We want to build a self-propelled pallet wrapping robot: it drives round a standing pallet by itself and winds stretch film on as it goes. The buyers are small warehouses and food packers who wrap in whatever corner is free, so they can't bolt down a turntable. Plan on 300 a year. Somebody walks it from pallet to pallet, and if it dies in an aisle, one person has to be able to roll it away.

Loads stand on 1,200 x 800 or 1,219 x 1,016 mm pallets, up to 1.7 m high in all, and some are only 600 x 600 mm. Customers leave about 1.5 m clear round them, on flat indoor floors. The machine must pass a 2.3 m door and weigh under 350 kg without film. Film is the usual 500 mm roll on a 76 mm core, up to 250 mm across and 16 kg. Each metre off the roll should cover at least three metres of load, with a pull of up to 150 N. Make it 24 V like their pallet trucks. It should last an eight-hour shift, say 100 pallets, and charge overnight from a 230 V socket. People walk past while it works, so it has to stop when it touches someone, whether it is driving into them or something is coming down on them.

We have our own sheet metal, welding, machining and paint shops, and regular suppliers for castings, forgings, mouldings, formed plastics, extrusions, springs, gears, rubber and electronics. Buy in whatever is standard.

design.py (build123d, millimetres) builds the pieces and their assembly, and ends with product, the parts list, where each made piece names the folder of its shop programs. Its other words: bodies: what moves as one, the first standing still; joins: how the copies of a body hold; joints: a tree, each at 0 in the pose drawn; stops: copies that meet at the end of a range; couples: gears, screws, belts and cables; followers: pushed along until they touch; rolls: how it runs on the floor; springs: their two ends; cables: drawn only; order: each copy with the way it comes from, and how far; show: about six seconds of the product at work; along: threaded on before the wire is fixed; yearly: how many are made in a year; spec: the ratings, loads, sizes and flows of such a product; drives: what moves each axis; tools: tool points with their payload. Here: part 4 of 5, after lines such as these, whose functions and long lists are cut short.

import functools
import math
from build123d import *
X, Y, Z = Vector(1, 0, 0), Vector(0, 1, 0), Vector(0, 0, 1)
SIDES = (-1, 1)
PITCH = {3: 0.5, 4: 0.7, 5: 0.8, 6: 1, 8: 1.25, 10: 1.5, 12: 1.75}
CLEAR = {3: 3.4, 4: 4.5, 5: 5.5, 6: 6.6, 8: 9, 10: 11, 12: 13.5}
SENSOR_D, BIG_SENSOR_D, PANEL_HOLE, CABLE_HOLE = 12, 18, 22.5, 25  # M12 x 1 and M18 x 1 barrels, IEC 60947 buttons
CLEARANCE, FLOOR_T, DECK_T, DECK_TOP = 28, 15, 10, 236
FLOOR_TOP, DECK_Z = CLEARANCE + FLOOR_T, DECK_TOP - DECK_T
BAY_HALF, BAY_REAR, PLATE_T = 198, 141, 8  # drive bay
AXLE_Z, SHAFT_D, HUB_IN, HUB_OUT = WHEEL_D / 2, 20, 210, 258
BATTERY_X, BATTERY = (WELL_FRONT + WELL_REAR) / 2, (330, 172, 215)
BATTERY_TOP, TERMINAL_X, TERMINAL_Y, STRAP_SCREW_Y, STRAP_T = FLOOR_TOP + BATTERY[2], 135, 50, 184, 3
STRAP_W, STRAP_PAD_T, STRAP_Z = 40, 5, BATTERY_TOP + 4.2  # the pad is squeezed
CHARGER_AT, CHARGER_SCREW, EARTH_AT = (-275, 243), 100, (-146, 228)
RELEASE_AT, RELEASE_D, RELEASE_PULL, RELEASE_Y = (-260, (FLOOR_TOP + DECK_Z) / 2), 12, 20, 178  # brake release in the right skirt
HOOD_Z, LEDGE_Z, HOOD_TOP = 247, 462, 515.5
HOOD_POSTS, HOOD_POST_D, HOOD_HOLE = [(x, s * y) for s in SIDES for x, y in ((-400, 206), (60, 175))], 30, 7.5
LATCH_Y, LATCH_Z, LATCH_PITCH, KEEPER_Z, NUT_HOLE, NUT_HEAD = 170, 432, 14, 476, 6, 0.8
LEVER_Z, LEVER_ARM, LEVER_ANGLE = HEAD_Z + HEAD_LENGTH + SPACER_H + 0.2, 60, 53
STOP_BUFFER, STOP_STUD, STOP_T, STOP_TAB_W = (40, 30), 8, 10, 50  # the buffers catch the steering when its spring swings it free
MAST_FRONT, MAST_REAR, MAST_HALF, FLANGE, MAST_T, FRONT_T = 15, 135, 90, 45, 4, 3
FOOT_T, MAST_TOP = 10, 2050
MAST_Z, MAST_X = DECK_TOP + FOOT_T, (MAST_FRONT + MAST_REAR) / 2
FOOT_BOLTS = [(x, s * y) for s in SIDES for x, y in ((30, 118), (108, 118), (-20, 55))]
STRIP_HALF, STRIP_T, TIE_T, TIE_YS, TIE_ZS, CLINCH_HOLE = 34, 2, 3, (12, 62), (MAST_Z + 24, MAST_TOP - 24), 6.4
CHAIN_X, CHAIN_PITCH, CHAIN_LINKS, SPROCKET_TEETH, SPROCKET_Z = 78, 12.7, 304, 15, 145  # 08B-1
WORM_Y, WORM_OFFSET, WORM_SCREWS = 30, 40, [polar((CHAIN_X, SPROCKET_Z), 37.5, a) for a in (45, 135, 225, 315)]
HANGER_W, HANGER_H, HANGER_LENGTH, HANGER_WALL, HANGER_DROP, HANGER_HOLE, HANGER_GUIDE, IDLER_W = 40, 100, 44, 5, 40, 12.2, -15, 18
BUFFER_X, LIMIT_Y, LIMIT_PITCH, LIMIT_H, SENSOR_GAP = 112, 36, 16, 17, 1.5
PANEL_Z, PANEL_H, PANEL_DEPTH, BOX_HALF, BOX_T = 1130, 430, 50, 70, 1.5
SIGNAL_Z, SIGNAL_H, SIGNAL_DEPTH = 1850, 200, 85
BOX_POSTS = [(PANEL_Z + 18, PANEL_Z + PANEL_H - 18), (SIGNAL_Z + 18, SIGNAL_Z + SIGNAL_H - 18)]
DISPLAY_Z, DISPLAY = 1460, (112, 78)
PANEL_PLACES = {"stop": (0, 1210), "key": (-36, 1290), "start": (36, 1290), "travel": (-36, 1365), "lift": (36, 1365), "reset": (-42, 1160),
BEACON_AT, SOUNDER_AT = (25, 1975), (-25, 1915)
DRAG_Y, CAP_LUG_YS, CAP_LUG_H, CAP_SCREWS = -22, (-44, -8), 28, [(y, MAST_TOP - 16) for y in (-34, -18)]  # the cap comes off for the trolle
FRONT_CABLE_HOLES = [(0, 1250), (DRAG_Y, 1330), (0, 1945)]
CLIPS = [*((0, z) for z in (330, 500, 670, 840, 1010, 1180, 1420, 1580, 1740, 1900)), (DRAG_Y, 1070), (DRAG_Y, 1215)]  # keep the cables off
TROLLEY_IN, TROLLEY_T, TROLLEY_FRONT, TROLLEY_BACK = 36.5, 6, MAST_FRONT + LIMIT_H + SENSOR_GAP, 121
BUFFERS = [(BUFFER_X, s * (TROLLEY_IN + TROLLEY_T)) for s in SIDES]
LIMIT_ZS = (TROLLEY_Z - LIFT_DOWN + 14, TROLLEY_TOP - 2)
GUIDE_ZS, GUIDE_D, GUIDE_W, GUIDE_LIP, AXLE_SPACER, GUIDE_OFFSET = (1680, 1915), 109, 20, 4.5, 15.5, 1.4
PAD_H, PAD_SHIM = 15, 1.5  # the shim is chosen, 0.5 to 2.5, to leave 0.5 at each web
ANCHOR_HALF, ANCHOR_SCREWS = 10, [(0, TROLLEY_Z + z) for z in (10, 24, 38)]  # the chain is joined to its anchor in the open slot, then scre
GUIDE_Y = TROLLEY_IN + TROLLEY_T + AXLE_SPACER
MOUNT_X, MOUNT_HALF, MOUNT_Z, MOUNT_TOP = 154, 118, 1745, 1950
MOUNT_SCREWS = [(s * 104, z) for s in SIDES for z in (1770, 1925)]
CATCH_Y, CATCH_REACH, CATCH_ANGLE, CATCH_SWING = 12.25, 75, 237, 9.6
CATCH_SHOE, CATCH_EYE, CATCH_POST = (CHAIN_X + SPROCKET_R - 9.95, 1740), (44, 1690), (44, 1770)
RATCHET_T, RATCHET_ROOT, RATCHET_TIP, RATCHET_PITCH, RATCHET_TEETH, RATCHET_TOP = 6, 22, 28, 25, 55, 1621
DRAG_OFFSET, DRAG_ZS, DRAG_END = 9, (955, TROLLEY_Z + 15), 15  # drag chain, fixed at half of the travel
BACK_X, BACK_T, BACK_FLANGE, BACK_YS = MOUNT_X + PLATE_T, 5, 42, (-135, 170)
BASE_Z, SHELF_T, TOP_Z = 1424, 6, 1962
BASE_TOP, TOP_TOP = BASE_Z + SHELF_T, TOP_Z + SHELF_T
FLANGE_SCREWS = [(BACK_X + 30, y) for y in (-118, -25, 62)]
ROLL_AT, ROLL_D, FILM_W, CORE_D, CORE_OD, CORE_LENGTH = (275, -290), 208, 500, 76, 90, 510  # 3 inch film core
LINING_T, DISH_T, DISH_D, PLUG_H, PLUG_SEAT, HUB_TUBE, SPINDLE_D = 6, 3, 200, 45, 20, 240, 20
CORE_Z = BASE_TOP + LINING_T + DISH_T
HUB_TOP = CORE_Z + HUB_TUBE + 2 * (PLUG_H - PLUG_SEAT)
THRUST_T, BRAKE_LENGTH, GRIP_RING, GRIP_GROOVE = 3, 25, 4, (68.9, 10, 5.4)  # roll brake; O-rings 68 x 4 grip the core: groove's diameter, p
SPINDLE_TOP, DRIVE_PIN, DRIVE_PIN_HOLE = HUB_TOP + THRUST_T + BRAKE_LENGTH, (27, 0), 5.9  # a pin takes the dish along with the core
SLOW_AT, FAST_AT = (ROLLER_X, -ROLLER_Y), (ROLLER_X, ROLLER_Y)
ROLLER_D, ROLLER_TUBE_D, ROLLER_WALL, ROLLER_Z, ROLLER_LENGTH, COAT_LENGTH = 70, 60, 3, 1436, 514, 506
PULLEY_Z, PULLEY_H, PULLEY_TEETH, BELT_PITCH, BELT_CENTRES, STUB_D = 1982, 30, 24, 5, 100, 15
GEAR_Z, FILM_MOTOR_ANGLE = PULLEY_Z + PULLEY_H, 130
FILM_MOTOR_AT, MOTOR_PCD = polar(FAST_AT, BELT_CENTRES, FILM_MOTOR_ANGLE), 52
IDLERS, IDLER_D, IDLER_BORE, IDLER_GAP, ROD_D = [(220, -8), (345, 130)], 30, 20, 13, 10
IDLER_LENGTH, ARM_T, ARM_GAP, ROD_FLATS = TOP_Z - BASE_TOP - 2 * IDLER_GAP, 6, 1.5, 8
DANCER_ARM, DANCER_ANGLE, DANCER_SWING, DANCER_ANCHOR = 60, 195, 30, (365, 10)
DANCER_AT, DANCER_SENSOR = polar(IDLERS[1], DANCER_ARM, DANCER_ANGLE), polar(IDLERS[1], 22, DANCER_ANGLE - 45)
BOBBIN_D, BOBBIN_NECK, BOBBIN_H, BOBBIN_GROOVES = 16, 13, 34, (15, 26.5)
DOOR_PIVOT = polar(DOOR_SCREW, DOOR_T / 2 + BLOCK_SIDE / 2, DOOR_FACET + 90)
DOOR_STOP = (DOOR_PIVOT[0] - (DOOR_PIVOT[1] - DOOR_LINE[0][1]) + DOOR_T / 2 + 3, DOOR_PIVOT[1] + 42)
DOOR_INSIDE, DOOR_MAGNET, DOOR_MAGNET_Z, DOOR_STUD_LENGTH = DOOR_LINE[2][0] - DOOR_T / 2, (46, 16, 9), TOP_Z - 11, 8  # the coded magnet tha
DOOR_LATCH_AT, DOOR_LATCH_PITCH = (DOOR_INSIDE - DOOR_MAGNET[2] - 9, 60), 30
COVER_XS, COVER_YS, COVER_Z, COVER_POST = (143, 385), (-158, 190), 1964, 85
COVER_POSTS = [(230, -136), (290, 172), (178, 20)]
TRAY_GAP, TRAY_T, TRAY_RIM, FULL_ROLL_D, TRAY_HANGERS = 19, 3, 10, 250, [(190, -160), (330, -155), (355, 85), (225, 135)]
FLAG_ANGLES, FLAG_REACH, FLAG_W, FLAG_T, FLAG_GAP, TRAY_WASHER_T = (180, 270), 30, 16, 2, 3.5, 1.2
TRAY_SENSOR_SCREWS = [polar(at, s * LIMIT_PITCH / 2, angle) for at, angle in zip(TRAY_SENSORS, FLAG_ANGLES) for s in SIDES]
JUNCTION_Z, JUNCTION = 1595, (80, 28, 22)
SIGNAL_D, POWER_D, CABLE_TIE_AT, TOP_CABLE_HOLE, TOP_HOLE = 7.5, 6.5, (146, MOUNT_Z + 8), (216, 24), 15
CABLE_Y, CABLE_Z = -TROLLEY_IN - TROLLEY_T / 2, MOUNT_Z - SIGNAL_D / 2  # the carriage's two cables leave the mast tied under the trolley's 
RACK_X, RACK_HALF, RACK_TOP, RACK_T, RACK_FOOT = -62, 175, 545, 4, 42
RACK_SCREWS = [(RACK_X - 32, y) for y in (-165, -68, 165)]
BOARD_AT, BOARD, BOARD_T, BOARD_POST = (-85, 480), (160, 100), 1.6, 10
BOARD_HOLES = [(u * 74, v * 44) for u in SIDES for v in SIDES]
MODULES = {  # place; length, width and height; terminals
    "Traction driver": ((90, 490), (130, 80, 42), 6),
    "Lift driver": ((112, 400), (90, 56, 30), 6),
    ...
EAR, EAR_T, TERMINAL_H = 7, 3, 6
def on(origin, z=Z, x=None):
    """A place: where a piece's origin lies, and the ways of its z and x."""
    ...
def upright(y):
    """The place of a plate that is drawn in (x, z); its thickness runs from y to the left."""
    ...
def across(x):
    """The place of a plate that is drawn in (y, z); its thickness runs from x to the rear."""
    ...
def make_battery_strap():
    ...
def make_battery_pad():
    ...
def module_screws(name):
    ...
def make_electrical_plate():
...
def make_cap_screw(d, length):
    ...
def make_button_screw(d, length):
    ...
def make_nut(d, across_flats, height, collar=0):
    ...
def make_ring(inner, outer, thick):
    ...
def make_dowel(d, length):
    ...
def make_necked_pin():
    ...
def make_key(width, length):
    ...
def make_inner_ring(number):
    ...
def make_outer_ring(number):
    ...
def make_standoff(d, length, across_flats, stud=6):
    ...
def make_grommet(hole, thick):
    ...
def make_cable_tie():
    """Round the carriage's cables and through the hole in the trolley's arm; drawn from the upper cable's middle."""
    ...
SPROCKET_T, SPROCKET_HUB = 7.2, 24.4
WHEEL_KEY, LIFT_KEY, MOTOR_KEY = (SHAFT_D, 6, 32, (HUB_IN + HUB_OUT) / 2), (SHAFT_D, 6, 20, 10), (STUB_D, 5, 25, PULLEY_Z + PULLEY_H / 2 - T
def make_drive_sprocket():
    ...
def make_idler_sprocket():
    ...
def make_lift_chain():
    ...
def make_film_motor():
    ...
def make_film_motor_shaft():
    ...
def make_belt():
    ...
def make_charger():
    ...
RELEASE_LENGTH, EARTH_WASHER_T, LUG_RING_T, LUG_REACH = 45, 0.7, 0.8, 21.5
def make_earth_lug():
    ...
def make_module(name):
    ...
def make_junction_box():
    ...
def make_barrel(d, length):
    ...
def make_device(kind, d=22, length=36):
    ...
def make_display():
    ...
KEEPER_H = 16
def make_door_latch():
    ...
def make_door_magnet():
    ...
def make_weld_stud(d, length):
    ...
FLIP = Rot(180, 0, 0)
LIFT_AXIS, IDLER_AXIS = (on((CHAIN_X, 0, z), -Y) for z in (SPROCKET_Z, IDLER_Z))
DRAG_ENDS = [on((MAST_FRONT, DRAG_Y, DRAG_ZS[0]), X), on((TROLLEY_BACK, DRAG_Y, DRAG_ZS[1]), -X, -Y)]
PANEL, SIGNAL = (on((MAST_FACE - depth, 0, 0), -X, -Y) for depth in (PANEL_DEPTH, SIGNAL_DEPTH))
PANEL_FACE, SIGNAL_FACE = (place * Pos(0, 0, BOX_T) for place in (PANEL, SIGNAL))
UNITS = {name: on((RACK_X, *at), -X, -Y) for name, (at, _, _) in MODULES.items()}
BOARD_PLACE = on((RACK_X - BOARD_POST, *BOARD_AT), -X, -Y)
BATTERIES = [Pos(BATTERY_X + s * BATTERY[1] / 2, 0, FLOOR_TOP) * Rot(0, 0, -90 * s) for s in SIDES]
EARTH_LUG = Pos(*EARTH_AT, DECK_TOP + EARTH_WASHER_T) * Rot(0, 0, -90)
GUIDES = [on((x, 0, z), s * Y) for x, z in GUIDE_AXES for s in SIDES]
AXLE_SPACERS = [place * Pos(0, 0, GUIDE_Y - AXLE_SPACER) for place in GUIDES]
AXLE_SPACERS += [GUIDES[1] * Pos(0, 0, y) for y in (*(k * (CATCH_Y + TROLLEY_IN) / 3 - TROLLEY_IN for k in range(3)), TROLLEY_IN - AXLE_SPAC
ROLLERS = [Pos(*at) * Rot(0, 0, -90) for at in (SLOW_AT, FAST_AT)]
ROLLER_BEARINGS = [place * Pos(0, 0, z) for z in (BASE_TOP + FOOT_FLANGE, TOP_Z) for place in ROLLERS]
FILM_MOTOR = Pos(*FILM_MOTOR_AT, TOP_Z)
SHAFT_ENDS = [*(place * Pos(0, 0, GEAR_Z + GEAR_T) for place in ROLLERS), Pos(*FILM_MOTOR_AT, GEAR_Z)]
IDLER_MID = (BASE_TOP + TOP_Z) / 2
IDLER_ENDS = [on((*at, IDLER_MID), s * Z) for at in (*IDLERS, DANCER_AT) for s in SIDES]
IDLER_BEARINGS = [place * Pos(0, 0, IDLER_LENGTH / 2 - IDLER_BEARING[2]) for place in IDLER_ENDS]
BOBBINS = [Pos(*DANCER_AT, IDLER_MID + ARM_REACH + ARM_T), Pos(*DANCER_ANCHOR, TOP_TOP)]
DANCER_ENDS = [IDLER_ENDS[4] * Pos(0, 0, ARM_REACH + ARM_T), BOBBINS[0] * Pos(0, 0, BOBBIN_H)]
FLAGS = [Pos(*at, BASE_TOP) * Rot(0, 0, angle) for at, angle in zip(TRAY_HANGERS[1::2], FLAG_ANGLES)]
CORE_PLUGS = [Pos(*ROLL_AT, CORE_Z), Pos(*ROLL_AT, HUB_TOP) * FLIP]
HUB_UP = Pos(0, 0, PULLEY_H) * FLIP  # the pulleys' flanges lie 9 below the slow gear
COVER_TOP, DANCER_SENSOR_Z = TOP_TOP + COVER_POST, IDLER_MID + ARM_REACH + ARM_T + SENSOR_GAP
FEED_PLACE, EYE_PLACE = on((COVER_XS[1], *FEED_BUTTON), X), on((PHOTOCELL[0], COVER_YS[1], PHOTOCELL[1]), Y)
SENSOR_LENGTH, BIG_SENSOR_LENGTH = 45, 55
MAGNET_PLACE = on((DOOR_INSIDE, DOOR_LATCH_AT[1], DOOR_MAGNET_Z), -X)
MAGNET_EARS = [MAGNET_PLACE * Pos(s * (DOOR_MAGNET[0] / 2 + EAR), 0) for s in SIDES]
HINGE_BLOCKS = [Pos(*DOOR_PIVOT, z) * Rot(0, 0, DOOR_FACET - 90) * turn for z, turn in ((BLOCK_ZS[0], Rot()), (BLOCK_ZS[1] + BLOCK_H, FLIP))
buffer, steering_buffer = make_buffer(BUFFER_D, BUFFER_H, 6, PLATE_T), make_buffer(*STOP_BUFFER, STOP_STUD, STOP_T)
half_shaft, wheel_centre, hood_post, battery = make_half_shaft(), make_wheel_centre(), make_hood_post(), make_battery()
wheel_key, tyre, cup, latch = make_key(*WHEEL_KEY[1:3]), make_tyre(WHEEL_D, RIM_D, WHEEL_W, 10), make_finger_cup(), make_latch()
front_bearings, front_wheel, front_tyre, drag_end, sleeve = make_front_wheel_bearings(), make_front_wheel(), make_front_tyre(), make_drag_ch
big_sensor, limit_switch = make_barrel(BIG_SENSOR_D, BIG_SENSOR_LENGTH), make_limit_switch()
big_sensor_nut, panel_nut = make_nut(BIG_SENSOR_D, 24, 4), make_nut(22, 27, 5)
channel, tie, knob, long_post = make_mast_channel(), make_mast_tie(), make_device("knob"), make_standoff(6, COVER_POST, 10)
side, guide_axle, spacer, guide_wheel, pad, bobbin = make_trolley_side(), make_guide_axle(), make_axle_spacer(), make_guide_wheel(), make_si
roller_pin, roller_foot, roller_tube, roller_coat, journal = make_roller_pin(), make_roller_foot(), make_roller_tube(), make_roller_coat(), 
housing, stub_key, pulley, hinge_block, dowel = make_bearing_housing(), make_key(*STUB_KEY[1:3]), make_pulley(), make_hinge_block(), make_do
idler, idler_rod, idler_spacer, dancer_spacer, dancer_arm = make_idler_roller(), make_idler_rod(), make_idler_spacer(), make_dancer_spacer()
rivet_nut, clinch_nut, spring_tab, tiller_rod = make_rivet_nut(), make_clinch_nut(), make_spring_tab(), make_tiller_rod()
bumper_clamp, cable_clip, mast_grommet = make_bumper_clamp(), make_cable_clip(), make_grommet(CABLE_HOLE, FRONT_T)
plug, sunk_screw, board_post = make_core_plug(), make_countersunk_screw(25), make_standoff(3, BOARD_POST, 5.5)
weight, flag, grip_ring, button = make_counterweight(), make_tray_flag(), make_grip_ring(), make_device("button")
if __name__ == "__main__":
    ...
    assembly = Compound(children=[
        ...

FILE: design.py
        LIFT_AXIS * key_place(*LIFT_KEY) * make_key(*LIFT_KEY[1:3]),  # Lift key-1
        LIFT_AXIS * make_drive_sprocket(),  # Drive sprocket-1
        LIFT_AXIS * Pos(0, 0, SPROCKET_HUB) * make_ring(8.4, 24, 2),  # Sprocket washer-1
        LIFT_AXIS * Pos(0, 0, SPROCKET_HUB + 2) * make_button_screw(8, 20),  # Sprocket screw, thread lock-1
        LIFT_AXIS * make_lift_chain(),  # Lift chain-1
        Pos(CHAIN_X, 0, HANGER_TOP - HANGER_H / 2) * make_idler_hanger(),  # Idler hanger-1
        IDLER_AXIS * Pos(0, 0, HANGER_WALL - HANGER_W / 2) * make_ring(12, 20, HANGER_W - 2 * HANGER_WALL),  # Idler sprocket race-1
        IDLER_AXIS * Rot(0, 0, 180 / SPROCKET_TEETH) * make_idler_sprocket(),  # Idler sprocket-1
        IDLER_AXIS * FLIP * Pos(0, 0, HANGER_W / 2) * make_cap_screw(12, 55),  # Idler bolt-1
        IDLER_AXIS * Pos(0, 0, HANGER_W / 2) * make_nut(12, 18, 10.8, 3.6),  # Idler nut-1
        Pos(CHAIN_X, 0, MAST_TOP + PLATE_T) * make_cap_screw(10, 30),  # Tension screw, nylon patch-1
        Pos(CHAIN_X, 0, HANGER_TOP - HANGER_WALL) * FLIP * make_nut(10, 17, 8),  # Tension nut-1
        Pos(CHAIN_X + HANGER_GUIDE, 0, MAST_TOP + PLATE_T) * make_cap_screw(5, 25),  # Hanger guide screw, thread lock-1

        Pos(0, 0, DECK_TOP) * make_mast_foot(),  # Mast foot-1
        *[Pos(MAST_X, s * MAST_HALF, MAST_Z + MAST_LENGTH / 2) * Rot(90 + 90 * s, 0, 0) * channel for s in SIDES],  # Mast channel
        across(MAST_FACE) * make_mast_front(),  # Mast front-1
        upright(CATCH_Y + (PLATE_T + RATCHET_T) / 2) * make_ratchet_bar(),  # Ratchet bar-1

        *[on((MAST_FRONT, y, z), X) * cable_clip for y, z in CLIPS],  # Cable clip
        *[on((MAST_FRONT, y, z), -X) * mast_grommet for y, z in FRONT_CABLE_HOLES],  # Mast grommet
        Pos(0, 0, MAST_TOP) * make_mast_cap(),  # Mast cap-1
        across(MAST_FRONT) * make_cap_lug(),  # Cap lug-1
        *[on((MAST_FACE, y, z), -X) * make_button_screw(6, 12) for y, z in CAP_SCREWS],  # Mast cap screw, thread lock
        *[Pos(x, y, MAST_Z) * make_cap_screw(10, 20) for x, y in FOOT_BOLTS],  # Mast foot screw, thread lock
        across(MAST_REAR - STRIP_T) * make_mast_strip(),  # Mast strip-1
        *[on((MAST_REAR - STRIP_T, s * TIE_YS[0], z), -X) * clinch_nut for z in TIE_ZS for s in SIDES],  # Clinch nut
        *[across(MAST_REAR) * Pos(0, z) * tie for z in TIE_ZS],  # Mast tie
        *[on((MAST_REAR + TIE_T, s * y, z), X) * make_button_screw(5, 8) for z in TIE_ZS for s in SIDES for y in TIE_YS],  # Tie screw, thread lock
        *[Pos(x, y, DECK_TOP) * buffer for x, y in BUFFERS],  # Lower buffer
        *[Pos(x, y, MAST_TOP) * FLIP * buffer for x, y in BUFFERS],  # Upper buffer
        *[on((MAST_FRONT, LIMIT_Y, z), X) * limit_switch for z in LIMIT_ZS],  # Limit switch
        *[on((MAST_FRONT + LIMIT_H - 4, y, z), X) * make_cap_screw(3, 16) for y, z in LIMIT_SCREWS],  # Limit switch screw, thread lock
        *[place * drag_end for place in DRAG_ENDS],  # Drag chain end
        on((MAST_FACE, DRAG_Y, DRAG_ZS[0]), -X) * make_cap_screw(4, 6),  # Drag chain fixed screw-1
        on((TROLLEY_REAR, DRAG_Y, DRAG_ZS[1]), X) * make_cap_screw(4, 10),  # Drag chain moving screw-1

        PANEL * make_panel_box(),  # Panel box-1
        *[on((MAST_FACE, 0, z), -X) * make_standoff(6, PANEL_DEPTH, 10, 0) for z in BOX_POSTS[0]],  # Panel standoff
        *[PANEL_FACE * Pos(0, z) * make_button_screw(6, 12) for z in BOX_POSTS[0]],  # Panel screw
        PANEL_FACE * Pos(0, DISPLAY_Z) * make_display(),  # Display-1
        *[PANEL * Pos(s * (DISPLAY[0] / 2 - 2), DISPLAY_Z) * FLIP * make_cap_screw(4, 6) for s in SIDES],  # Display screw
        PANEL_FACE * Pos(*PANEL_PLACES["stop"]) * make_device("stop"),  # Emergency stop button-1
        PANEL_FACE * Pos(*PANEL_PLACES["key"]) * make_device("key"),  # Key switch-1
        PANEL_FACE * Pos(*PANEL_PLACES["start"]) * button,  # Start button-1
        PANEL_FACE * Pos(*PANEL_PLACES["reset"]) * button,  # Reset button-1
        PANEL_FACE * Pos(*PANEL_PLACES["rescue"]) * button,  # Rescue button-1
        *[PANEL_FACE * Pos(*PANEL_PLACES[name]) * knob for name in ("travel", "lift")],  # Speed knob
        *[PANEL * Pos(*at) * FLIP * panel_nut for at in PANEL_PLACES.values()],  # Panel nut
        SIGNAL * make_signal_box(),  # Signal box-1
        *[on((MAST_FACE, 0, z), -X) * make_standoff(6, SIGNAL_DEPTH, 10, 0) for z in BOX_POSTS[1]],  # Signal standoff
        *[on((MAST_FRONT, 0, z), X) * make_button_screw(6, 12) for pair in BOX_POSTS for z in pair],  # Standoff screw
        *[SIGNAL_FACE * Pos(0, z) * make_button_screw(6, 12) for z in BOX_POSTS[1]],  # Signal box screw
        SIGNAL_FACE * Pos(*BEACON_AT) * make_device("beacon"),  # Beacon-1
        SIGNAL_FACE * Pos(*SOUNDER_AT) * make_device("sounder"),  # Sounder-1
        *[SIGNAL * Pos(*at) * FLIP * panel_nut for at in (BEACON_AT, SOUNDER_AT)],  # Signal nut

        *[upright(y) * side for y in (-TROLLEY_IN, TROLLEY_IN + TROLLEY_T)],  # Trolley side
        across(TROLLEY_BACK) * make_trolley_back(),  # Trolley back-1
        across(MOUNT_X) * make_trolley_mount(),  # Trolley mount-1
        upright(TROLLEY_T / 2) * make_chain_anchor(),  # Chain anchor-1
        across(TROLLEY_BACK - TROLLEY_T) * make_anchor_plate(),  # Anchor plate-1
        *[on((TROLLEY_REAR, y, z), X) * make_button_screw(6, 12) for y, z in ANCHOR_SCREWS],  # Anchor screw, thread lock
        on((CABLE_TIE_AT[0], CABLE_Y, CABLE_Z), X) * make_cable_tie(),  # Cable tie-1
        *[place * guide_axle for place in GUIDES[1::2]],  # Guide axle
        *[place * spacer for place in AXLE_SPACERS],  # Axle spacer
        *[place * Pos(0, 0, GUIDE_Y) * make_inner_ring(6202) for place in GUIDES],  # Guide bearing inner ring
        *[place * Pos(0, 0, GUIDE_Y) * make_outer_ring(6202) for place in GUIDES],  # Guide bearing outer ring
        *[place * Pos(0, 0, GUIDE_Y - GUIDE_LIP) * guide_wheel for place in GUIDES],  # Guide wheel
        *[place * Pos(0, 0, PAD_Y_IN) * make_ring(6.4, 20, PAD_SHIM) for place in GUIDES],  # Pad shim
        *[place * Pos(0, 0, PAD_Y_IN + PAD_SHIM) * pad for place in GUIDES],  # Side pad
        *[place * Pos(0, 0, PAD_Y_IN + PAD_SHIM + PAD_H - 2) * sunk_screw for place in GUIDES],  # Pad screw, thread lock
        upright(CATCH_Y + PLATE_T) * make_fall_catch(),  # Fall catch-1
        upright(CATCH_Y + PLATE_T) * Pos(*CATCH_SHOE) * make_dowel(8, 28),  # Catch shoe-1
        on((CATCH_EYE[0], CATCH_Y, CATCH_EYE[1]), Y) * make_necked_pin(),  # Catch spring pin-1
        upright(TROLLEY_IN) * Pos(*CATCH_POST) * make_spring_post(),  # Spring post-1
        sprung("catch"),  # Catch spring-1

        across(BACK_X) * make_carriage_back(),  # Carriage back-1
        *[on((MOUNT_X, y, z), -X) * make_cap_screw(8, 20) for y, z in MOUNT_SCREWS],  # Carriage screw, thread lock
        *[on((BACK_X + BACK_T, y, z), X) * make_nut(8, 14, 6.5) for y, z in MOUNT_SCREWS],  # Carriage nut
        Pos(0, 0, BASE_Z) * make_carriage_base(),  # Carriage base-1
        Pos(0, 0, TOP_Z) * make_carriage_top(),  # Carriage top-1
        *[Pos(x, y, BASE_Z) * FLIP * make_button_screw(6, 12) for x, y in FLANGE_SCREWS],  # Base screw, thread lock
        *[Pos(x, y, TOP_TOP) * make_button_screw(6, 12) for x, y in FLANGE_SCREWS],  # Top screw, thread lock
        Pos(*TOP_CABLE_HOLE, TOP_Z) * make_grommet(TOP_HOLE, SHELF_T),  # Carriage grommet-1
        across(BACK_X + BACK_T) * Pos(0, JUNCTION_Z) * make_junction_box(),  # Junction box-1
        *[on((BACK_X + BACK_T + EAR_T, *at), X) * make_cap_screw(4, 8) for at in JUNCTION_SCREWS],  # Junction box screw
        *[place * Pos(0, 0, BASE_TOP) * roller_pin for place in ROLLERS],  # Roller pin
        *[place * Pos(0, 0, BASE_Z) * FLIP * make_button_screw(8, 20) for place in ROLLERS],  # Roller pin screw, thread lock
        *[place * make_inner_ring(6004) for place in ROLLER_BEARINGS],  # Roller bearing inner ring
        *[place * make_outer_ring(6004) for place in ROLLER_BEARINGS],  # Roller bearing outer ring
        *[place * Pos(0, 0, ROLLER_Z - FOOT_FLANGE) * roller_foot for place in ROLLERS],  # Roller foot
        *[place * Pos(0, 0, ROLLER_Z) * roller_tube for place in ROLLERS],  # Roller tube
        *[place * Pos(0, 0, ROLLER_Z + (ROLLER_LENGTH - COAT_LENGTH) / 2) * roller_coat for place in ROLLERS],  # Roller coat
        *[place * Pos(0, 0, ROLLER_TOP) * journal for place in ROLLERS],  # Roller journal
        *[place * Pos(0, 0, ROLLER_TOP) * key_place(*STUB_KEY) * stub_key for place in ROLLERS],  # Roller key
        *[Pos(*at, TOP_Z) * housing for at in (SLOW_AT, FAST_AT)],  # Bearing housing
        *[Pos(x, y, TOP_Z + HOUSING_H) * make_cap_screw(5, 16) for x, y in HOUSING_SCREWS],  # Housing screw, thread lock
        ROLLERS[0] * Pos(0, 0, PULLEY_Z) * make_gear_spacer(),  # Gear spacer-1
        ROLLERS[0] * Pos(0, 0, GEAR_Z) * make_slow_gear(),  # Slow gear-1
        ROLLERS[1] * Pos(0, 0, GEAR_Z) * make_fast_gear(),  # Fast gear-1
        ROLLERS[1] * Pos(0, 0, PULLEY_Z) * HUB_UP * pulley,  # Roller pulley-1
        FILM_MOTOR * make_film_motor(),  # Film gearmotor-1
        *[Pos(x, y, TOP_TOP) * make_ring(5.3, 10, 1) for x, y in MOTOR_SCREWS],  # Film motor washer
        *[Pos(x, y, TOP_TOP + 1) * make_cap_screw(5, 16) for x, y in MOTOR_SCREWS],  # Film motor screw, thread lock
        FILM_MOTOR * make_film_motor_shaft(),  # Film motor shaft-1
        FILM_MOTOR * key_place(*MOTOR_KEY) * make_key(*MOTOR_KEY[1:3]),  # Film motor key-1
        Pos(*FILM_MOTOR_AT, PULLEY_Z) * HUB_UP * pulley,  # Motor pulley-1
        Pos(*FAST_AT, PULLEY_Z + 3) * Rot(0, 0, FILM_MOTOR_ANGLE) * make_belt(),  # Film belt-1
        *[place * make_ring(5.3, 20, 1.2) for place in SHAFT_ENDS],  # End washer
        *[place * Pos(0, 0, 1.2) * make_cap_screw(5, 12) for place in SHAFT_ENDS],  # End screw, thread lock
        *[place * idler for place in IDLER_ENDS[1::2]],  # Idler roller
        *[place * make_inner_ring(6900) for place in IDLER_BEARINGS],  # Idler bearing inner ring
        *[place * make_outer_ring(6900) for place in IDLER_BEARINGS],  # Idler bearing outer ring
        *[place * sleeve for place in IDLER_ENDS[1::2]],  # Idler sleeve
        *[Pos(*at, IDLER_MID) * idler_rod for at in IDLERS],  # Idler rod
        *[place * Pos(0, 0, IDLER_LENGTH / 2 + IDLER_GAP) * FLIP * idler_spacer for place in IDLER_ENDS[:4]],  # Idler spacer
        *[place * Pos(0, 0, IDLER_LENGTH / 2 + IDLER_GAP + SHELF_T) * make_button_screw(6, 16) for place in IDLER_ENDS[:4]],  # Idler screw, thread lock
        Pos(*DANCER_AT, IDLER_MID) * Rot(0, 0, DANCER_ANGLE) * make_dancer_rod(),  # Dancer rod-1
        *[place * Pos(0, 0, IDLER_LENGTH / 2 + 0.05) * dancer_spacer for place in IDLER_ENDS[4:]],  # Dancer spacer
        *[Pos(*IDLERS[1], IDLER_MID + z) * Rot(0, 0, DANCER_ANGLE) * dancer_arm for z in (-ARM_REACH - ARM_T, ARM_REACH)],  # Dancer arm
        *[place * bobbin for place in BOBBINS],  # Spring bobbin
        BOBBINS[1] * Pos(0, 0, BOBBIN_H) * make_cap_screw(10, 40),  # Bobbin screw, thread lock-1
        *[place * make_ring(5.3, 15, 1.2) for place in DANCER_ENDS],  # Dancer washer
        *[place * Pos(0, 0, 1.2) * make_button_screw(5, 12) for place in DANCER_ENDS],  # Dancer screw, thread lock
        sprung("dancer"),  # Dancer spring-1
        Pos(*DANCER_SENSOR, DANCER_SENSOR_Z) * make_barrel(SENSOR_D, SENSOR_LENGTH),  # Dancer sensor-1
        Pos(*DANCER_SENSOR, TOP_TOP) * make_nut(SENSOR_D, 18, 6),  # Dancer sensor nut-1
        Pos() * make_door(),  # Door-1
        *[place * hinge_block for place in HINGE_BLOCKS],  # Hinge block
        *[place * make_button_screw(5, 12) for place in DOOR_FACES],  # Door screw, thread lock
        *[place * FLIP * make_weld_stud(4, DOOR_STUD_LENGTH) for place in MAGNET_EARS],  # Door stud
        MAGNET_PLACE * make_door_magnet(),  # Door magnet-1
        *[place * Pos(0, 0, EAR_T) * make_nut(4, 7, 3.2) for place in MAGNET_EARS],  # Door magnet nut, thread lock
        *[Pos(*DOOR_PIVOT, z) * dowel for z in (BASE_Z, TOP_TOP - 20)],  # Hinge pin
        Pos(*DOOR_STOP, BASE_Z) * dowel,  # Door stop pin-1
        Pos(*DOOR_LATCH_AT, TOP_Z) * make_door_latch(),  # Door latch-1
        *[Pos(x, y, TOP_TOP) * make_cap_screw(5, 16) for x, y in DOOR_LATCH_SCREWS],  # Door latch screw
        Pos(0, 0, COVER_TOP) * make_top_cover(),  # Top cover-1
        *[Pos(x, y, TOP_TOP) * long_post for x, y in COVER_POSTS],  # Cover standoff
        *[Pos(x, y, COVER_TOP + BOX_T) * make_button_screw(6, 12) for x, y in COVER_POSTS],  # Cover screw
        FEED_PLACE * make_device("feed"),  # Feed button-1
        FEED_PLACE * Pos(0, 0, -BOX_T) * FLIP * panel_nut,  # Feed button nut-1
        EYE_PLACE * Pos(0, 0, 8) * FLIP * big_sensor,  # Photocell-1
        *[EYE_PLACE * Pos(0, 0, z) * big_sensor_nut for z in (-BOX_T - 4, 0)],  # Photocell nut
        Pos(0, 0, TRAY_Z) * make_safety_tray(),  # Safety tray-1
        *[Pos(*at, TRAY_Z) * FLIP * make_button_screw(5, 40) for at in TRAY_HANGERS],  # Tray screw, thread lock
        *[Pos(*at, TRAY_Z + TRAY_T) * make_ring(5.3, 8, TRAY_GAP + SHELF_T) for at in TRAY_HANGERS],  # Tray sleeve
        *[Pos(*at, BASE_TOP) * make_ring(5.3, 15, TRAY_WASHER_T) for at in TRAY_HANGERS],  # Tray washer
        *[place * Pos(0, 0, TRAY_WASHER_T) * flag for place in FLAGS],  # Tray flag
        *[Pos(*at, BASE_TOP + TRAY_WASHER_T + FLAG_T * (k % 2)) * make_nut(5, 8, 4.7) for k, at in enumerate(TRAY_HANGERS)],  # Tray nut
        *[place * Pos(FLAG_REACH, 0) * Rot(0, 0, 90) * limit_switch for place in FLAGS],  # Tray sensor
        *[Pos(*at, BASE_TOP + LIMIT_H - 4) * make_cap_screw(3, 16) for at in TRAY_SENSOR_SCREWS],  # Tray sensor screw, thread lock
        Pos(*ROLL_AT, BASE_TOP) * make_roll_spindle(),  # Roll spindle-1
        Pos(*ROLL_AT, BASE_Z) * FLIP * make_button_screw(10, 25),  # Spindle screw, thread lock-1
        Pos(*ROLL_AT, BASE_TOP) * make_friction_washer(),  # Friction washer-1
        Pos(*ROLL_AT, CORE_Z - DISH_T) * make_roll_dish(),  # Roll dish-1
        *[place * plug for place in CORE_PLUGS],  # Core plug
        *[place * Pos(0, 0, GRIP_GROOVE[1] + GRIP_GROOVE[2] / 2) * grip_ring for place in CORE_PLUGS],  # Core grip ring
        CORE_PLUGS[0] * Pos(*DRIVE_PIN, 0.5 - DISH_T) * dowel,  # Dish pin-1
        Pos(*ROLL_AT, HUB_TOP) * make_ring(21, 37, THRUST_T),  # Thrust washer-1
        Pos(*ROLL_AT, HUB_TOP + THRUST_T) * make_brake_spring(),  # Brake spring-1
        Pos(*ROLL_AT, CORE_Z + PLUG_H - PLUG_SEAT) * make_hub_tube(),  # Hub tube-1
        Pos(*ROLL_AT, SPINDLE_TOP) * make_ring(10.5, 30, 2.5),  # Hub washer-1
        Pos(*ROLL_AT, SPINDLE_TOP + 2.5) * make_cap_screw(10, 20),  # Hub screw, thread lock-1
        Pos(*ROLL_AT, CORE_Z) * make_ring(CORE_D, CORE_OD, CORE_LENGTH),  # Film core-1
        Pos(*ROLL_AT, CORE_Z + (CORE_LENGTH - FILM_W) / 2) * make_ring(CORE_OD, ROLL_D, FILM_W),  # Film roll-1

        *[place * battery for place in BATTERIES],  # Battery
        Pos(BATTERY_X, 0, DECK_TOP) * make_battery_strap(),  # Battery strap-1
        Pos(BATTERY_X, 0, STRAP_Z - STRAP_PAD_T) * make_battery_pad(),  # Battery pad-1
        *[Pos(BATTERY_X, s * STRAP_SCREW_Y, DECK_TOP + STRAP_T) * make_button_screw(6, 12) for s in SIDES],  # Strap screw
        Pos(*CHARGER_AT, DECK_TOP) * make_charger(),  # Charger-1
        *[Pos(*CHARGER_AT, DECK_TOP + 3) * Pos(s * CHARGER_SCREW, 0) * make_button_screw(6, 12) for s in SIDES],  # Charger screw
        Pos(*EARTH_AT, DECK_TOP) * make_ring(6.4, 11, EARTH_WASHER_T),  # Earth lock washer-1
        EARTH_LUG * make_earth_lug(),  # Earth lug-1
        EARTH_LUG * Pos(0, 0, LUG_RING_T) * make_button_screw(6, 12),  # Earth screw-1
        across(RACK_X) * make_electrical_plate(),  # Electrical plate-1
        *[Pos(x, y, DECK_TOP + RACK_T) * make_button_screw(6, 12) for x, y in RACK_SCREWS],  # Electrical plate screw
        UNITS["Traction driver"] * make_module("Traction driver"),  # Traction driver-1
        UNITS["Lift driver"] * make_module("Lift driver"),  # Lift driver-1
        UNITS["Film driver"] * make_module("Film driver"),  # Film driver-1
        UNITS["Gyro"] * make_module("Gyro"),  # Gyro-1
        UNITS["Safety relay"] * make_module("Safety relay"),  # Safety relay-1
        UNITS["Contactor"] * make_module("Contactor"),  # Contactor-1
        UNITS["Fuse holder"] * make_module("Fuse holder"),  # Fuse holder-1
        UNITS["Battery plug"] * make_module("Battery plug"),  # Battery plug-1
        UNITS["Drive fuses"] * make_module("Drive fuses"),  # Drive fuses-1
        UNITS["Supply fuses"] * make_module("Supply fuses"),  # Supply fuses-1
        *[on((RACK_X - EAR_T, *at), -X) * make_cap_screw(4, 8) for name in MODULES for at in module_screws(name)],  # Unit screw, nylon patch
        *[BOARD_PLACE * Pos(u, v, -BOARD_POST) * board_post for u, v in BOARD_HOLES],  # Board standoff
        BOARD_PLACE * make_control_board(),  # Control board-1
        *[BOARD_PLACE * Pos(u, v, BOARD_T) * make_cap_screw(3, 6) for u, v in BOARD_HOLES],  # Board screw

        *[Pos(x, y, DECK_TOP) * hood_post for x, y in HOOD_POSTS],  # Hood post
        *[Pos(x, y, DECK_Z) * FLIP * make_cap_screw(8, 20) for x, y in HOOD_POSTS],  # Hood post screw
        Pos() * make_hood(),  # Hood-1
        *[Pos(x, y, LEDGE_Z) * make_ring(6.4, 18, 1.6) for x, y in HOOD_POSTS],  # Hood washer
        *[Pos(x, y, LEDGE_Z + 1.6) * make_button_screw(6, 16) for x, y in HOOD_POSTS],  # Hood screw
        Pos() * make_crown(),  # Crown-1
        *[place * cup for place in CUPS],  # Finger cup
        *[place * rivet_nut for place in LATCH_HOLES + KEEPERS],  # Rivet nut
        *[place * Pos(0, 0, NUT_HEAD) * make_ring(CLEAR[4], 10, KEEPER_H) for place in KEEPERS],  # Latch keeper
        *[place * Pos(0, 0, NUT_HEAD + KEEPER_H) * make_cap_screw(4, 30) for place in KEEPERS],  # Keeper screw
        *[place * Pos(0, 0, NUT_HEAD) * latch for place in LATCHES],  # Crown latch
        *[place * Pos(0, 0, NUT_HEAD + 4) * make_cap_screw(4, 16) for place in LATCH_HOLES],  # Latch screw
    ])


# ---------------------------------------------------------------- product

STEEL, S355, C45, FREE, DC01, ALUMINIUM = "mild steel S235", "structural steel S355", "steel C45", "free-cutting steel 11SMnPb30", "steel DC01", "aluminium 6061-T6"
GREY, DARK, RED, ZINC = "#59616b paint", "black paint", "#d5203a paint", "zinc steel"
UP, DOWN, REAR, FRONT, RIGHT, LEFT = (tuple(v) for v in (Z, -Z, X, -X, Y, -Y))


def made(material, finish, *names, **more):
    return {name: {"folder": name.lower().replace(" ", "_"), "material": material, "finish": finish, **more} for name in names}


def bought(what, *names, **more):
    return {name: {"bought": what, "finish": ZINC, **more} for name in names}


def unit(what, name, material, finish, grams, **more):
    return {name: {"bought": what, "material": material, "finish": finish, "grams": grams, **more}}


def thread(d, start, end, male=False, pitch=None):
    start, end = ([0, 0, p] if isinstance(p, (int, float)) else list(p) for p in (start, end))
    return {"male": male, "d": d, "pitch": pitch or PITCH[d], "from": start, "to": end}


def standoff(d, length, across_flats, *names):
    return bought(f"male-female hexagon standoff M{d} x {length} + 6, {across_flats} across flats, brass", *names, material="brass", finish="brass",
                  threads=[thread(d, -1.5 * PITCH[d], -6, True), thread(d, length, length - 2 * d)])


def device(what, name, finish, d=22):
    return unit(what, name, "PA6", finish, 50, threads=[thread(d, 0, -14, True, 1)])


def barrel(what, d, length, *names):
    return bought(what, *names, material="brass", finish="nickel", grams=3 * d, threads=[thread(d, 0, length - 5, True, 1)])


def copies(name, count=1, first=1):
    return [f"{name}-{k}" for k in range(first, first + count)]


def each(*items):
    """The copies of pieces, given by name or as (name, count)."""
    return [copy for item in items for copy in (copies(item) if isinstance(item, str) else copies(*item))]


def joined(how, first, *others):
    return [[first, other, how] for other in each(*others)]


def paired(how, a, b, count):
    return [[p, q, how] for p, q in zip(copies(a, count), copies(b, count))]


def point(place, x=0, y=0, z=0):
    return [round(v, 3) for v in (place * Pos(x, y, z)).position]


def way(place, x=0, y=0, z=1):
    return [round(v, 6) for v in (place * Pos(x, y, z)).position - place.position]


def hinge(name, parent, place, **more):
    return {"name": name, "type": "hinge", "on": parent, "moves": name, "at": point(place), "axis": way(place), **more}


def slide(name, parent, place, low, high, **more):
    return {**hinge(name, parent, place, range=[low, high], **more), "type": "slide"}


def put(what, side=None, travel=0, *more, **words):
    """A step of the assembly; further moves lead on outward from the first."""
    step = {"put": [what] if isinstance(what, str) else what, **words}
    if more:
        return {**step, "path": [[v * travel for v in side], *map(list, more)]}
    return {**step, "from": list(side), "travel": travel} if side else step


def put_each(name, places, travel, first=1, sign=1):
    """Copies that each come along their own axis."""
    return [put(copy, way(place, z=sign), travel) for copy, place in zip(copies(name, len(places), first), places)]


def put_bearings(name, places, travel, first=1):
    return [put([f"{name} {ring} ring-{k}" for ring in ("inner", "outer")], way(place), travel) for k, place in enumerate(places, first)]


def group(name, *steps):
    return {"group": name, "steps": list(steps)}


def coil(name, first, second, k=1, aside=0):
    ends = [[round(v, 3) for v in at + SPRING_POSTS_ALONG[name] * aside] for at in SPRING_ENDS[name]]
    return {"copy": f"{name.capitalize()} spring-{k}", "from": [first, ends[0]], "to": [second, ends[1]]}


TRANSAXLE = "differential transaxle 40 N m, brushed gear motor 24 V 500 W 3000 rpm with suppression, gearbox 28:1, spring brake 4 N m with release lever and switch, encoder, fixed leads"
LIFT_MOTOR = "worm gear motor, brushed 24 V 200 W 2000 rpm with suppression, self-locking gearbox 80:1, spring brake 1 N m, encoder, fixed leads"
FILM_GEARMOTOR = "planetary gear motor, brushed 24 V 200 W 3000 rpm with suppression, gearbox 8:1, encoder"
DRIVE_WHEEL = "drive wheel 230 x 70, solid rubber on an aluminium centre, bore 20 with keyway 6"
FRONT_WHEEL = "polyurethane wheel 150 x 50, bore 20, ball-bearing, cast iron, 600 kg"
FEELER_WHEEL = "foam-tyred wheel 250 x 80, bore 20, ball-bearing, plastic rim"
IDLER_SPROCKET = "idler sprocket 08B-1, 15 teeth, with ball bearing, bore 12"
BRAKE_RELEASE = "pull cable with T-handle, twist to lock, travel 20, conduit 6, 250 long"

PIECES = {
    **made(STEEL, GREY, "Deck", "Floor plate", "Bulkhead", "Left skirt", "Right skirt", "Axle cheek", "Axle saddle", "Rear frame", "Lift bracket", "Stop tab", "Spring anchor", "Rear plate", "Belly plate"),
    **made(STEEL, GREY, "Chain cover", "Counterweight", "Cap lug"),

    **made(STEEL, GREY, "Sensor tab", threads=[thread(SENSOR_D, *((0, LEVER_Z + PLATE_T / 2, z) for z in (0, PLATE_T)), pitch=1)]),
    **made(S355, GREY, "Head tube", "Ratchet bar"),
    **made(S355, DARK, "Steering post", "Bumper bracket"),
    **made(STEEL, DARK, "Steering yoke", "Stop lug", "Spring tab", "Tiller cheek", "Bumper tab", "Bumper clamp", "Feeler arm", "Feeler clamp"),
    **made(STEEL, GREY, "Tiller bar", "Tiller lug", "Tiller rod", "Tiller head", "Head floor", "Tiller loop"),
    **made(STEEL, GREY, "Mast foot", "Mast channel", "Mast front", "Mast cap", "Mast tie", "Trolley back", "Trolley mount"),
    **made(STEEL, GREY, "Panel box"),
    **made(DC01, "#b9bec4 paint", "Signal box"),
    **made(STEEL, ZINC, "Steering lever", "Lever post", "Idler hanger", "Battery strap", "Chain anchor", "Anchor plate", "Dancer arm", "Tray flag"),
    **made(FREE, ZINC, "Spring post", threads=[thread(6, -POST_NECK, -POST_STUD, True)]),
    **made(STEEL, GREY, "Trolley side", threads=[thread(6, (*CATCH_POST, 0), (*CATCH_POST, TROLLEY_T))]),
    **made("galvanised steel DX51D", ZINC, "Electrical plate"),
    **made(C45, ZINC, "Front axle", "Feeler spindle", "Tiller pin", "Guide axle", "Roll spindle"),
    **made(STEEL, ZINC, "Bearing sleeve"),
    **made(FREE, ZINC, "Post spacer", "Axle spacer", "Roller pin", "Idler rod", "Dancer rod", "Dancer spacer", "Hinge block", "Spring bobbin"),
    **made(STEEL, RED, "Carriage back", "Carriage base", "Carriage top"),
    **made(DC01, RED, "Door", "Top cover"),
    **made(STEEL, "steel", "Roller tube", "Roller foot", "Idler sleeve"),
    **made(S355, "steel", "Roller journal"),
    **made(C45, "blackened steel", "Slow gear", "Fast gear", "Fall catch"),
    **made(ALUMINIUM, "aluminium", "Hood post", "Bearing housing", "Gear spacer", "Idler roller", "Hub tube"),
    **made("aluminium 5052-H32", "aluminium", "Roll dish", "Safety tray"),
    **made("stainless steel 304", "stainless steel", "Mast strip"),
    **made("spring steel", DARK, "Bumper band"),
    **made("spring steel", "steel", "Steering spring", "Tiller spring", "Dancer spring", "Catch spring", "Brake spring"),
    **made("phosphor bronze", "bronze", "Side pad"),
    **made("acetal (POM)", "white plastic", "Guide wheel", "Core plug", "Idler spacer"),
    **made("TPU", "#d9822b rubber", "Roller coat"),
    **made("rubber CR", "black rubber", "Battery pad"),
    **made("cork", "#a9814f plastic", "Friction washer"),
    **made("ABS", "#e8301e plastic", "Hood"),
    **made("ABS", "white plastic", "Crown", "Finger cup"),
    **made("FR4", "green plastic", "Control board"),

    **unit(TRANSAXLE, "Transaxle", "aluminium", "aluminium", 13500),
    **unit(TRANSAXLE, "Half shaft", "steel", "steel", 370, threads=[thread(8, HUB_OUT - 0.5, HUB_OUT - 21)]),
    **unit(LIFT_MOTOR, "Lift gearmotor", "aluminium", "#3a4f78 paint", 6100,
           threads=[thread(8, (x - CHAIN_X, 0, z - SPROCKET_Z), (x - CHAIN_X, 16, z - SPROCKET_Z)) for x, z in WORM_SCREWS]),
    **unit(LIFT_MOTOR, "Lift shaft", "steel", "steel", 450, threads=[thread(8, SPROCKET_HUB - 0.5, SPROCKET_HUB - 21)]),
    **unit(FILM_GEARMOTOR, "Film gearmotor", "steel", "black paint", 3600,
           threads=[thread(5, *((x - FILM_MOTOR_AT[0], y - FILM_MOTOR_AT[1], z) for z in (0, -13))) for x, y in MOTOR_SCREWS]),
    **unit(FILM_GEARMOTOR, "Film motor shaft", "steel", "steel", 130, threads=[thread(5, GEAR_Z - TOP_Z - 0.5, GEAR_Z - TOP_Z - 13.5)]),
    **unit(DRIVE_WHEEL, "Drive wheel", "aluminium", "#d4d6d8 paint", 1400),
    **unit(DRIVE_WHEEL, "Drive tyre", "rubber", "#77787a rubber", 1200),
    **unit(FRONT_WHEEL, "Front wheel bearings", "bearing steel", "steel", 246),
    **unit(FRONT_WHEEL, "Front wheel", "cast iron", "grey paint", 1779),
    **unit(FRONT_WHEEL, "Front tyre", "polyurethane", "#8a2a20 plastic", 264),
    **unit(FEELER_WHEEL, "Feeler wheel race", "steel", "steel", 160),
    **unit(FEELER_WHEEL, "Feeler wheel", "PP", "grey plastic", 480),
    **unit(FEELER_WHEEL, "Feeler tyre", "polyurethane foam", "black rubber", 750),
    **unit("sprocket 08B-1, 15 teeth, bore 20, keyway 6", "Drive sprocket", "steel", "blackened steel", 330),
    **unit(IDLER_SPROCKET, "Idler sprocket", "steel", "blackened steel", 220),
    **unit(IDLER_SPROCKET, "Idler sprocket race", "steel", "steel", 45),
    **unit("roller chain 08B-1 with straight plates, 301 pitches, two connecting links", "Lift chain", "steel", "grey steel", 2700),
    **unit("drag chain 10 x 15, bend radius 38, 850 long, two end brackets with brass inserts", "Drag chain end", "PA6", "black plastic", 6, threads=[thread(4, 0, DRAG_OFFSET - 5)]),
    **bought("timing pulley HTD 5M, 24 teeth, for a belt 15 wide, bore 15, keyway 5", "Roller pulley", "Motor pulley", material="aluminium", finish="aluminium"),
    **unit("timing belt HTD 5M, 15 wide, endless, 320 long, 64 teeth", "Film belt", "rubber", "black rubber", 20, flexible=True),
    **unit("gel battery 12 V 100 Ah, M8 terminals", "Battery", "ABS", "dark grey plastic", 31000),
    **unit("battery charger 230 V to 24 V 12 A, with fuse and drive inhibit contact", "Charger", "aluminium", "aluminium", 1400),
    **unit("mains inlet IEC C14, 230 V 10 A, flange mount, with insulating boot", "Mains inlet", "PA6", "black plastic", 15),
    **unit(BRAKE_RELEASE, "Brake release sleeve", "steel", ZINC, 25, threads=[thread(RELEASE_D, 0, -20, True, 1)]),
    **unit(BRAKE_RELEASE, "Brake release handle", "steel", "red plastic", 25),
    **unit("DC motor driver 24 V 70 A with brake output and safe torque off, RS-485", "Traction driver", "aluminium", "aluminium", 550),
    **bought("DC motor driver 24 V 30 A with brake output and safe torque off, RS-485", "Lift driver", "Film driver", material="aluminium", finish="aluminium", grams=180),
    **unit("three-axis gyro sensor 24 V 0.5 W, RS-485", "Gyro", "aluminium", "aluminium", 70),
    **unit("junction box with eight sensor sockets, 24 V 4 A", "Junction box", "PA6", "dark grey plastic", 70),
    **unit("safety relay 24 V, two channels, with monitored reset, contactor feedback and override input", "Safety relay", "PA6", "yellow plastic", 180),
    **unit("DC contactor 24 V 150 A with mirror contact, precharge resistor and varistor on the coil", "Contactor", "PA6", "black plastic", 350),
    **unit("fuse holder with strip fuse 80 A", "Fuse holder", "PA6", "black plastic", 60),
    **unit("fuse box, two ways, with blade fuses 15 A and 15 A", "Drive fuses", "PA6", "black plastic", 40),
    **unit("fuse box, two ways, with blade fuses 3 A and 15 A", "Supply fuses", "PA6", "black plastic", 40),
    **unit("battery disconnect plug, two poles, 120 A", "Battery plug", "PC", "red plastic", 90),
    **unit("LCD panel display 4.3 inch, 24 V 2 W, RS-485", "Display", "ABS", "black plastic", 180,
           threads=[thread(4, *((s * (DISPLAY[0] / 2 - 2), 0, z) for z in (0, 5))) for s in SIDES]),
    **device("emergency stop button 22 mm, 40 mm mushroom, two NC contacts", "Emergency stop button", "red plastic"),
    **device("key switch 22 mm, 24 V 6 A", "Key switch", "chrome"),
    **device("push button 22 mm, one NO contact", "Start button", "green plastic"),
    **device("push button 22 mm, one NO contact", "Reset button", "#2c55c8 plastic"),
    **device("push button 22 mm, two NO contacts", "Rescue button", "yellow plastic"),
    **device("push button 22 mm with a 40 mm bezel, one NO contact", "Feed button", "#2c55c8 plastic"),
    **device("panel potentiometer 22 mm, 10 k, with knob", "Speed knob", "black plastic"),
    **device("flashing warning beacon for a 22 mm panel hole, 24 V 2 W", "Beacon", "#f0a020 plastic"),
    **device("panel sounder 22 mm, 24 V 0.5 W", "Sounder", "black plastic"),
    **device("push button 16 mm, one NO contact", "Jog button", "black plastic", 16),
    **bought("panel nut M22 x 1", "Panel nut", "Signal nut", "Feed button nut", material="PA6", finish="black plastic", threads=[thread(22, 0, 5, pitch=1)]),
    **bought("panel nut M16 x 1", "Jog button nut", material="brass", finish="nickel", threads=[thread(16, 0, 3, pitch=1)]),
    **bought("sensor nut M18 x 1", "Bumper sensor nut", "Photocell nut", material="brass", finish="nickel", threads=[thread(BIG_SENSOR_D, 0, 4, pitch=1)]),
    **bought("ISO4035 M12x1", "Dancer sensor nut", "Angle sensor nut", "Brake release nut"),
    **unit("inductive safety sensor 16 x 28 x 17, 24 V, range 5, closed while it sees steel", "Tray sensor", "PBT", "yellow plastic", 20),
    **barrel("inductive analogue sensor M12, 24 V, range 4, 0 to 10 V", SENSOR_D, SENSOR_LENGTH, "Dancer sensor", "Steering angle sensor"),
    **barrel("inductive safety sensor M18, flush, 24 V, range 5, closed while it sees steel", BIG_SENSOR_D, BIG_SENSOR_LENGTH, "Bumper sensor"),
    **barrel("diffuse photocell M18, 24 V, range 1 m", BIG_SENSOR_D, BIG_SENSOR_LENGTH, "Photocell"),
    **unit("inductive limit switch 16 x 28 x 17, 24 V, range 5, NC", "Limit switch", "PBT", "yellow plastic", 20),
    **unit("coded magnetic safety switch with door catch 40 N, two channels, 24 V", "Door latch", "PA6", "black plastic", 35,
           threads=[thread(5, *((0, s * DOOR_LATCH_PITCH / 2, z) for z in (0, -12))) for s in SIDES]),
    **unit("coded magnet 46 x 16 x 9 with two ears, the door latch's counterpart", "Door magnet", "PA6", "black plastic", 20),
    **unit("rubber draw latch, 55 long", "Crown latch", "rubber", "black rubber", 12),
    **unit("spacer sleeve 4.5 x 10 x 16, nylon", "Latch keeper", "PA6", "black plastic", 1),
    **unit("star knob 50 with stud M10 x 22", "Feeler knob", "PA6", "black plastic", 45, threads=[thread(10, 0, 22, True)]),
    **unit("tube plug 60 x 40", "Head cap", "LDPE", "#3c4046 plastic", 14),
    **bought("rubber buffer 40 x 30 with stud M8 x 10", "Steering buffer", material="rubber", finish="black rubber", threads=[thread(STOP_STUD, 0, -STOP_T, True)]),
    **bought("rubber buffer 20 x 15 with stud M6 x 8", "Lower buffer", "Upper buffer", material="rubber", finish="black rubber", threads=[thread(6, 0, -PLATE_T, True)]),
    **bought("rubber grommet for a 25 hole in 10 plate", "Deck grommet", "Yoke grommet", material="rubber", finish="black rubber"),
    **bought("rubber grommet for a 25 hole in 3 plate", "Mast grommet", material="rubber", finish="black rubber"),
    **bought("push-in cable clip, bore 17, for a 6.5 hole in 3 plate, nylon", "Cable clip", material="PA6", finish="black plastic"),
    **bought("cable tie 100 x 2.5, nylon", "Cable tie", material="PA6", finish="black plastic"),
    **bought("self-adhesive rubber strip 80 x 3, cut to length", "Bumper facing", material="rubber", finish="black rubber"),
    **bought("rubber grommet for a 15 hole in 6 plate", "Carriage grommet", material="rubber", finish="black rubber"),
    **unit("stretch film 500 wide on a 76 core", "Film roll", "LDPE", "#f4f4f0 plastic", 12700, prop=True),
    **unit("stretch film 500 wide on a 76 core", "Film core", "card", "#a98a5c plastic", 700, prop=True),

    **{f"{name} bearing {ring} ring": {"bought": f"BEARING {number}"} for name, number in (("Head", 6205), ("Guide", 6202), ("Roller", 6004), ("Idler", 6900)) for ring in ("inner", "outer")},
    **{name: {"bought": f"parallel key DIN6885 A {key[1]} x {key[1]} x {key[2]}, steel C45", "material": "steel", "finish": "steel"}
       for name, key in (("Wheel key", WHEEL_KEY), ("Lift key", LIFT_KEY), ("Roller key", STUB_KEY), ("Film motor key", MOTOR_KEY))},
    **bought("shaft circlip DIN 471 20 x 1.2, groove 19 x 1.3", "Axle circlip", "Feeler circlip", material="spring steel", finish="blackened steel"),
    **bought("DIN6799 9", "Tiller pin clip"),
    **bought("ISO2338 6x20", "Hinge pin", "Door stop pin", "Dish pin"),
    **bought("grooved pin with neck DIN 1469 C 6 x 20, steel", "Catch spring pin", material="steel", finish="steel"),
    **bought("ISO2338 8x28", "Catch shoe"),
    **{name: {"bought": f"hexagon standoff M6 x {length}, tapped at both ends, 10 across flats, brass", "material": "brass", "finish": "brass",
              "threads": [thread(6, 0, 12), thread(6, length, length - 12)]} for name, length in (("Panel standoff", PANEL_DEPTH), ("Signal standoff", SIGNAL_DEPTH))},
    **standoff(6, COVER_POST, 10, "Cover standoff"),
    **standoff(3, BOARD_POST, 5.5, "Board standoff"),
    **bought("spacer sleeve 5.3 x 8 x 25, steel", "Tray sleeve", material="steel", finish=ZINC),
    **bought("large or penny washer ISO7093 M5, 15 x 1.2, zinc steel", "Tray washer", "Dancer washer", material="steel", finish=ZINC),
    **bought("large or penny washer ISO7093 M6, 18 x 1.6, zinc steel", "Hood washer", material="steel", finish=ZINC),
    **bought("large or penny washer ISO7093 M8, 24 x 2, zinc steel", "Wheel washer", "Sprocket washer", material="steel", finish=ZINC),
    **bought("large or penny washer ISO7093 M10, 30 x 2.5, zinc steel", "Post washer", "Hub washer", material="steel", finish=ZINC),
    **bought("large or penny washer M5, 20 x 1.2, zinc steel", "End washer", material="steel", finish=ZINC),
    **bought("ISO7089 M20", "Axle washer", "Thrust washer"),
    **bought("shim washer 6.4 x 20 x 1.5, steel", "Pad shim", material="steel", finish="steel"),
    **bought("O-ring 68 x 4, NBR 50 Shore", "Core grip ring", material="rubber", finish="black rubber"),
    **bought("ISO7089 M5", "Film motor washer"),
    **bought("ISO4032 M4", "Door magnet nut, thread lock"),
    **bought("ISO4032 M5", "Tray nut"),
    **bought("flangeless weld stud M4 x 8, bare steel", "Door stud", material="steel", finish="steel", threads=[thread(4, 0, -DOOR_STUD_LENGTH, True)]),
    **bought("hexagon weld nut DIN 929 M8, bare steel", "Carriage nut", material="steel", finish=RED, threads=[thread(8, 0, 6.5)]),
    **bought("hexagon weld nut DIN 929 M10, bare steel", "Tension nut", material="steel", threads=[thread(10, 0, 8)]),
    **bought("ISO7040 M12", "Idler nut"),
    **bought("ISO4026 M8x16", "Axle set screw, thread lock"),
    **bought("ISO10642 M6x25", "Pad screw, thread lock"),
    **bought("ISO4762 M4x16", "Latch screw", finish="blackened steel"),
    **bought("ISO4762 M4x30", "Keeper screw", finish="blackened steel"),
    **bought("blind rivet nut M4, flat head, sheet 2.5-4.5, aluminium", "Rivet nut", material="aluminium", finish="aluminium", threads=[thread(4, -5, -11.5)]),
    **bought("self-clinching nut M5 for 2 mm stainless sheet, precipitation-hardened stainless steel", "Clinch nut", material="stainless steel", finish="stainless steel", threads=[thread(5, -1.8, 2.3)]),
    **bought("ISO4762 M3x6", "Board screw"),
    **bought("ISO4762 M3x10", "Inlet screw, thread lock"),
    **bought("ISO4762 M3x16", "Limit switch screw, thread lock", "Tray sensor screw, thread lock"),
    **bought("ISO4762 M4x6", "Display screw", "Drag chain fixed screw"),
    **bought("ISO4762 M4x8", "Unit screw, nylon patch", "Junction box screw"),
    **bought("ISO4762 M4x10", "Drag chain moving screw"),
    **bought("ISO4762 M5x12", "End screw, thread lock"),
    **bought("ISO4762 M5x16", "Housing screw, thread lock", "Film motor screw, thread lock", "Door latch screw"),
    **bought("ISO4762 M5x25", "Hanger guide screw, thread lock"),
    **bought("ISO4762 M8x20", "Carriage screw, thread lock", "Lift motor screw, thread lock", "Hood post screw"),
    **bought("ISO4762 M10x20", "Mast foot screw, thread lock", "Post screw, thread lock", "Hub screw, thread lock"),
    **bought("ISO4762 M10x30", "Tension screw, nylon patch"),
    **bought("ISO4762 M10x40", "Bobbin screw, thread lock"),
    **bought("ISO4762 M10x60", "Counterweight screw, thread lock"),
    **bought("ISO4762 M10x65", "Transaxle screw, thread lock"),
    **bought("ISO4762 M12x55", "Idler bolt"),
    **bought("ISO7380 M4x10", "Belly screw, thread lock"),
    **bought("ISO7380 M5x8", "Tie screw, thread lock"),
    **bought("ISO7380 M5x12", "Door screw, thread lock", "Dancer screw, thread lock"),
    **bought("ISO7380 M5x40", "Tray screw, thread lock"),
    **bought("ISO7380 M6x10", "Bumper screw, thread lock", finish="blackened steel"),
    **bought("ISO7380 M6x12", "Earth screw"),
    **bought("serrated lock washer DIN 6798 A 6.4, steel", "Earth lock washer", material="steel", finish=ZINC),
    **bought("crimp ring terminal M6, 1.5-2.5 mm2", "Earth lug", material="copper", finish="tin"),
    **bought("ISO7380 M6x12", "Standoff screw", "Panel screw", "Signal box screw", "Base screw, thread lock", "Top screw, thread lock", "Cover screw", "Strap screw", "Charger screw", "Electrical plate screw"),
    **bought("ISO7380 M6x12", "Mast cap screw, thread lock", "Anchor screw, thread lock"),
    **bought("ISO7380 M6x16", "Idler screw, thread lock", "Hood screw"),
    **bought("ISO7380 M8x12", "Rear plate screw, thread lock"),
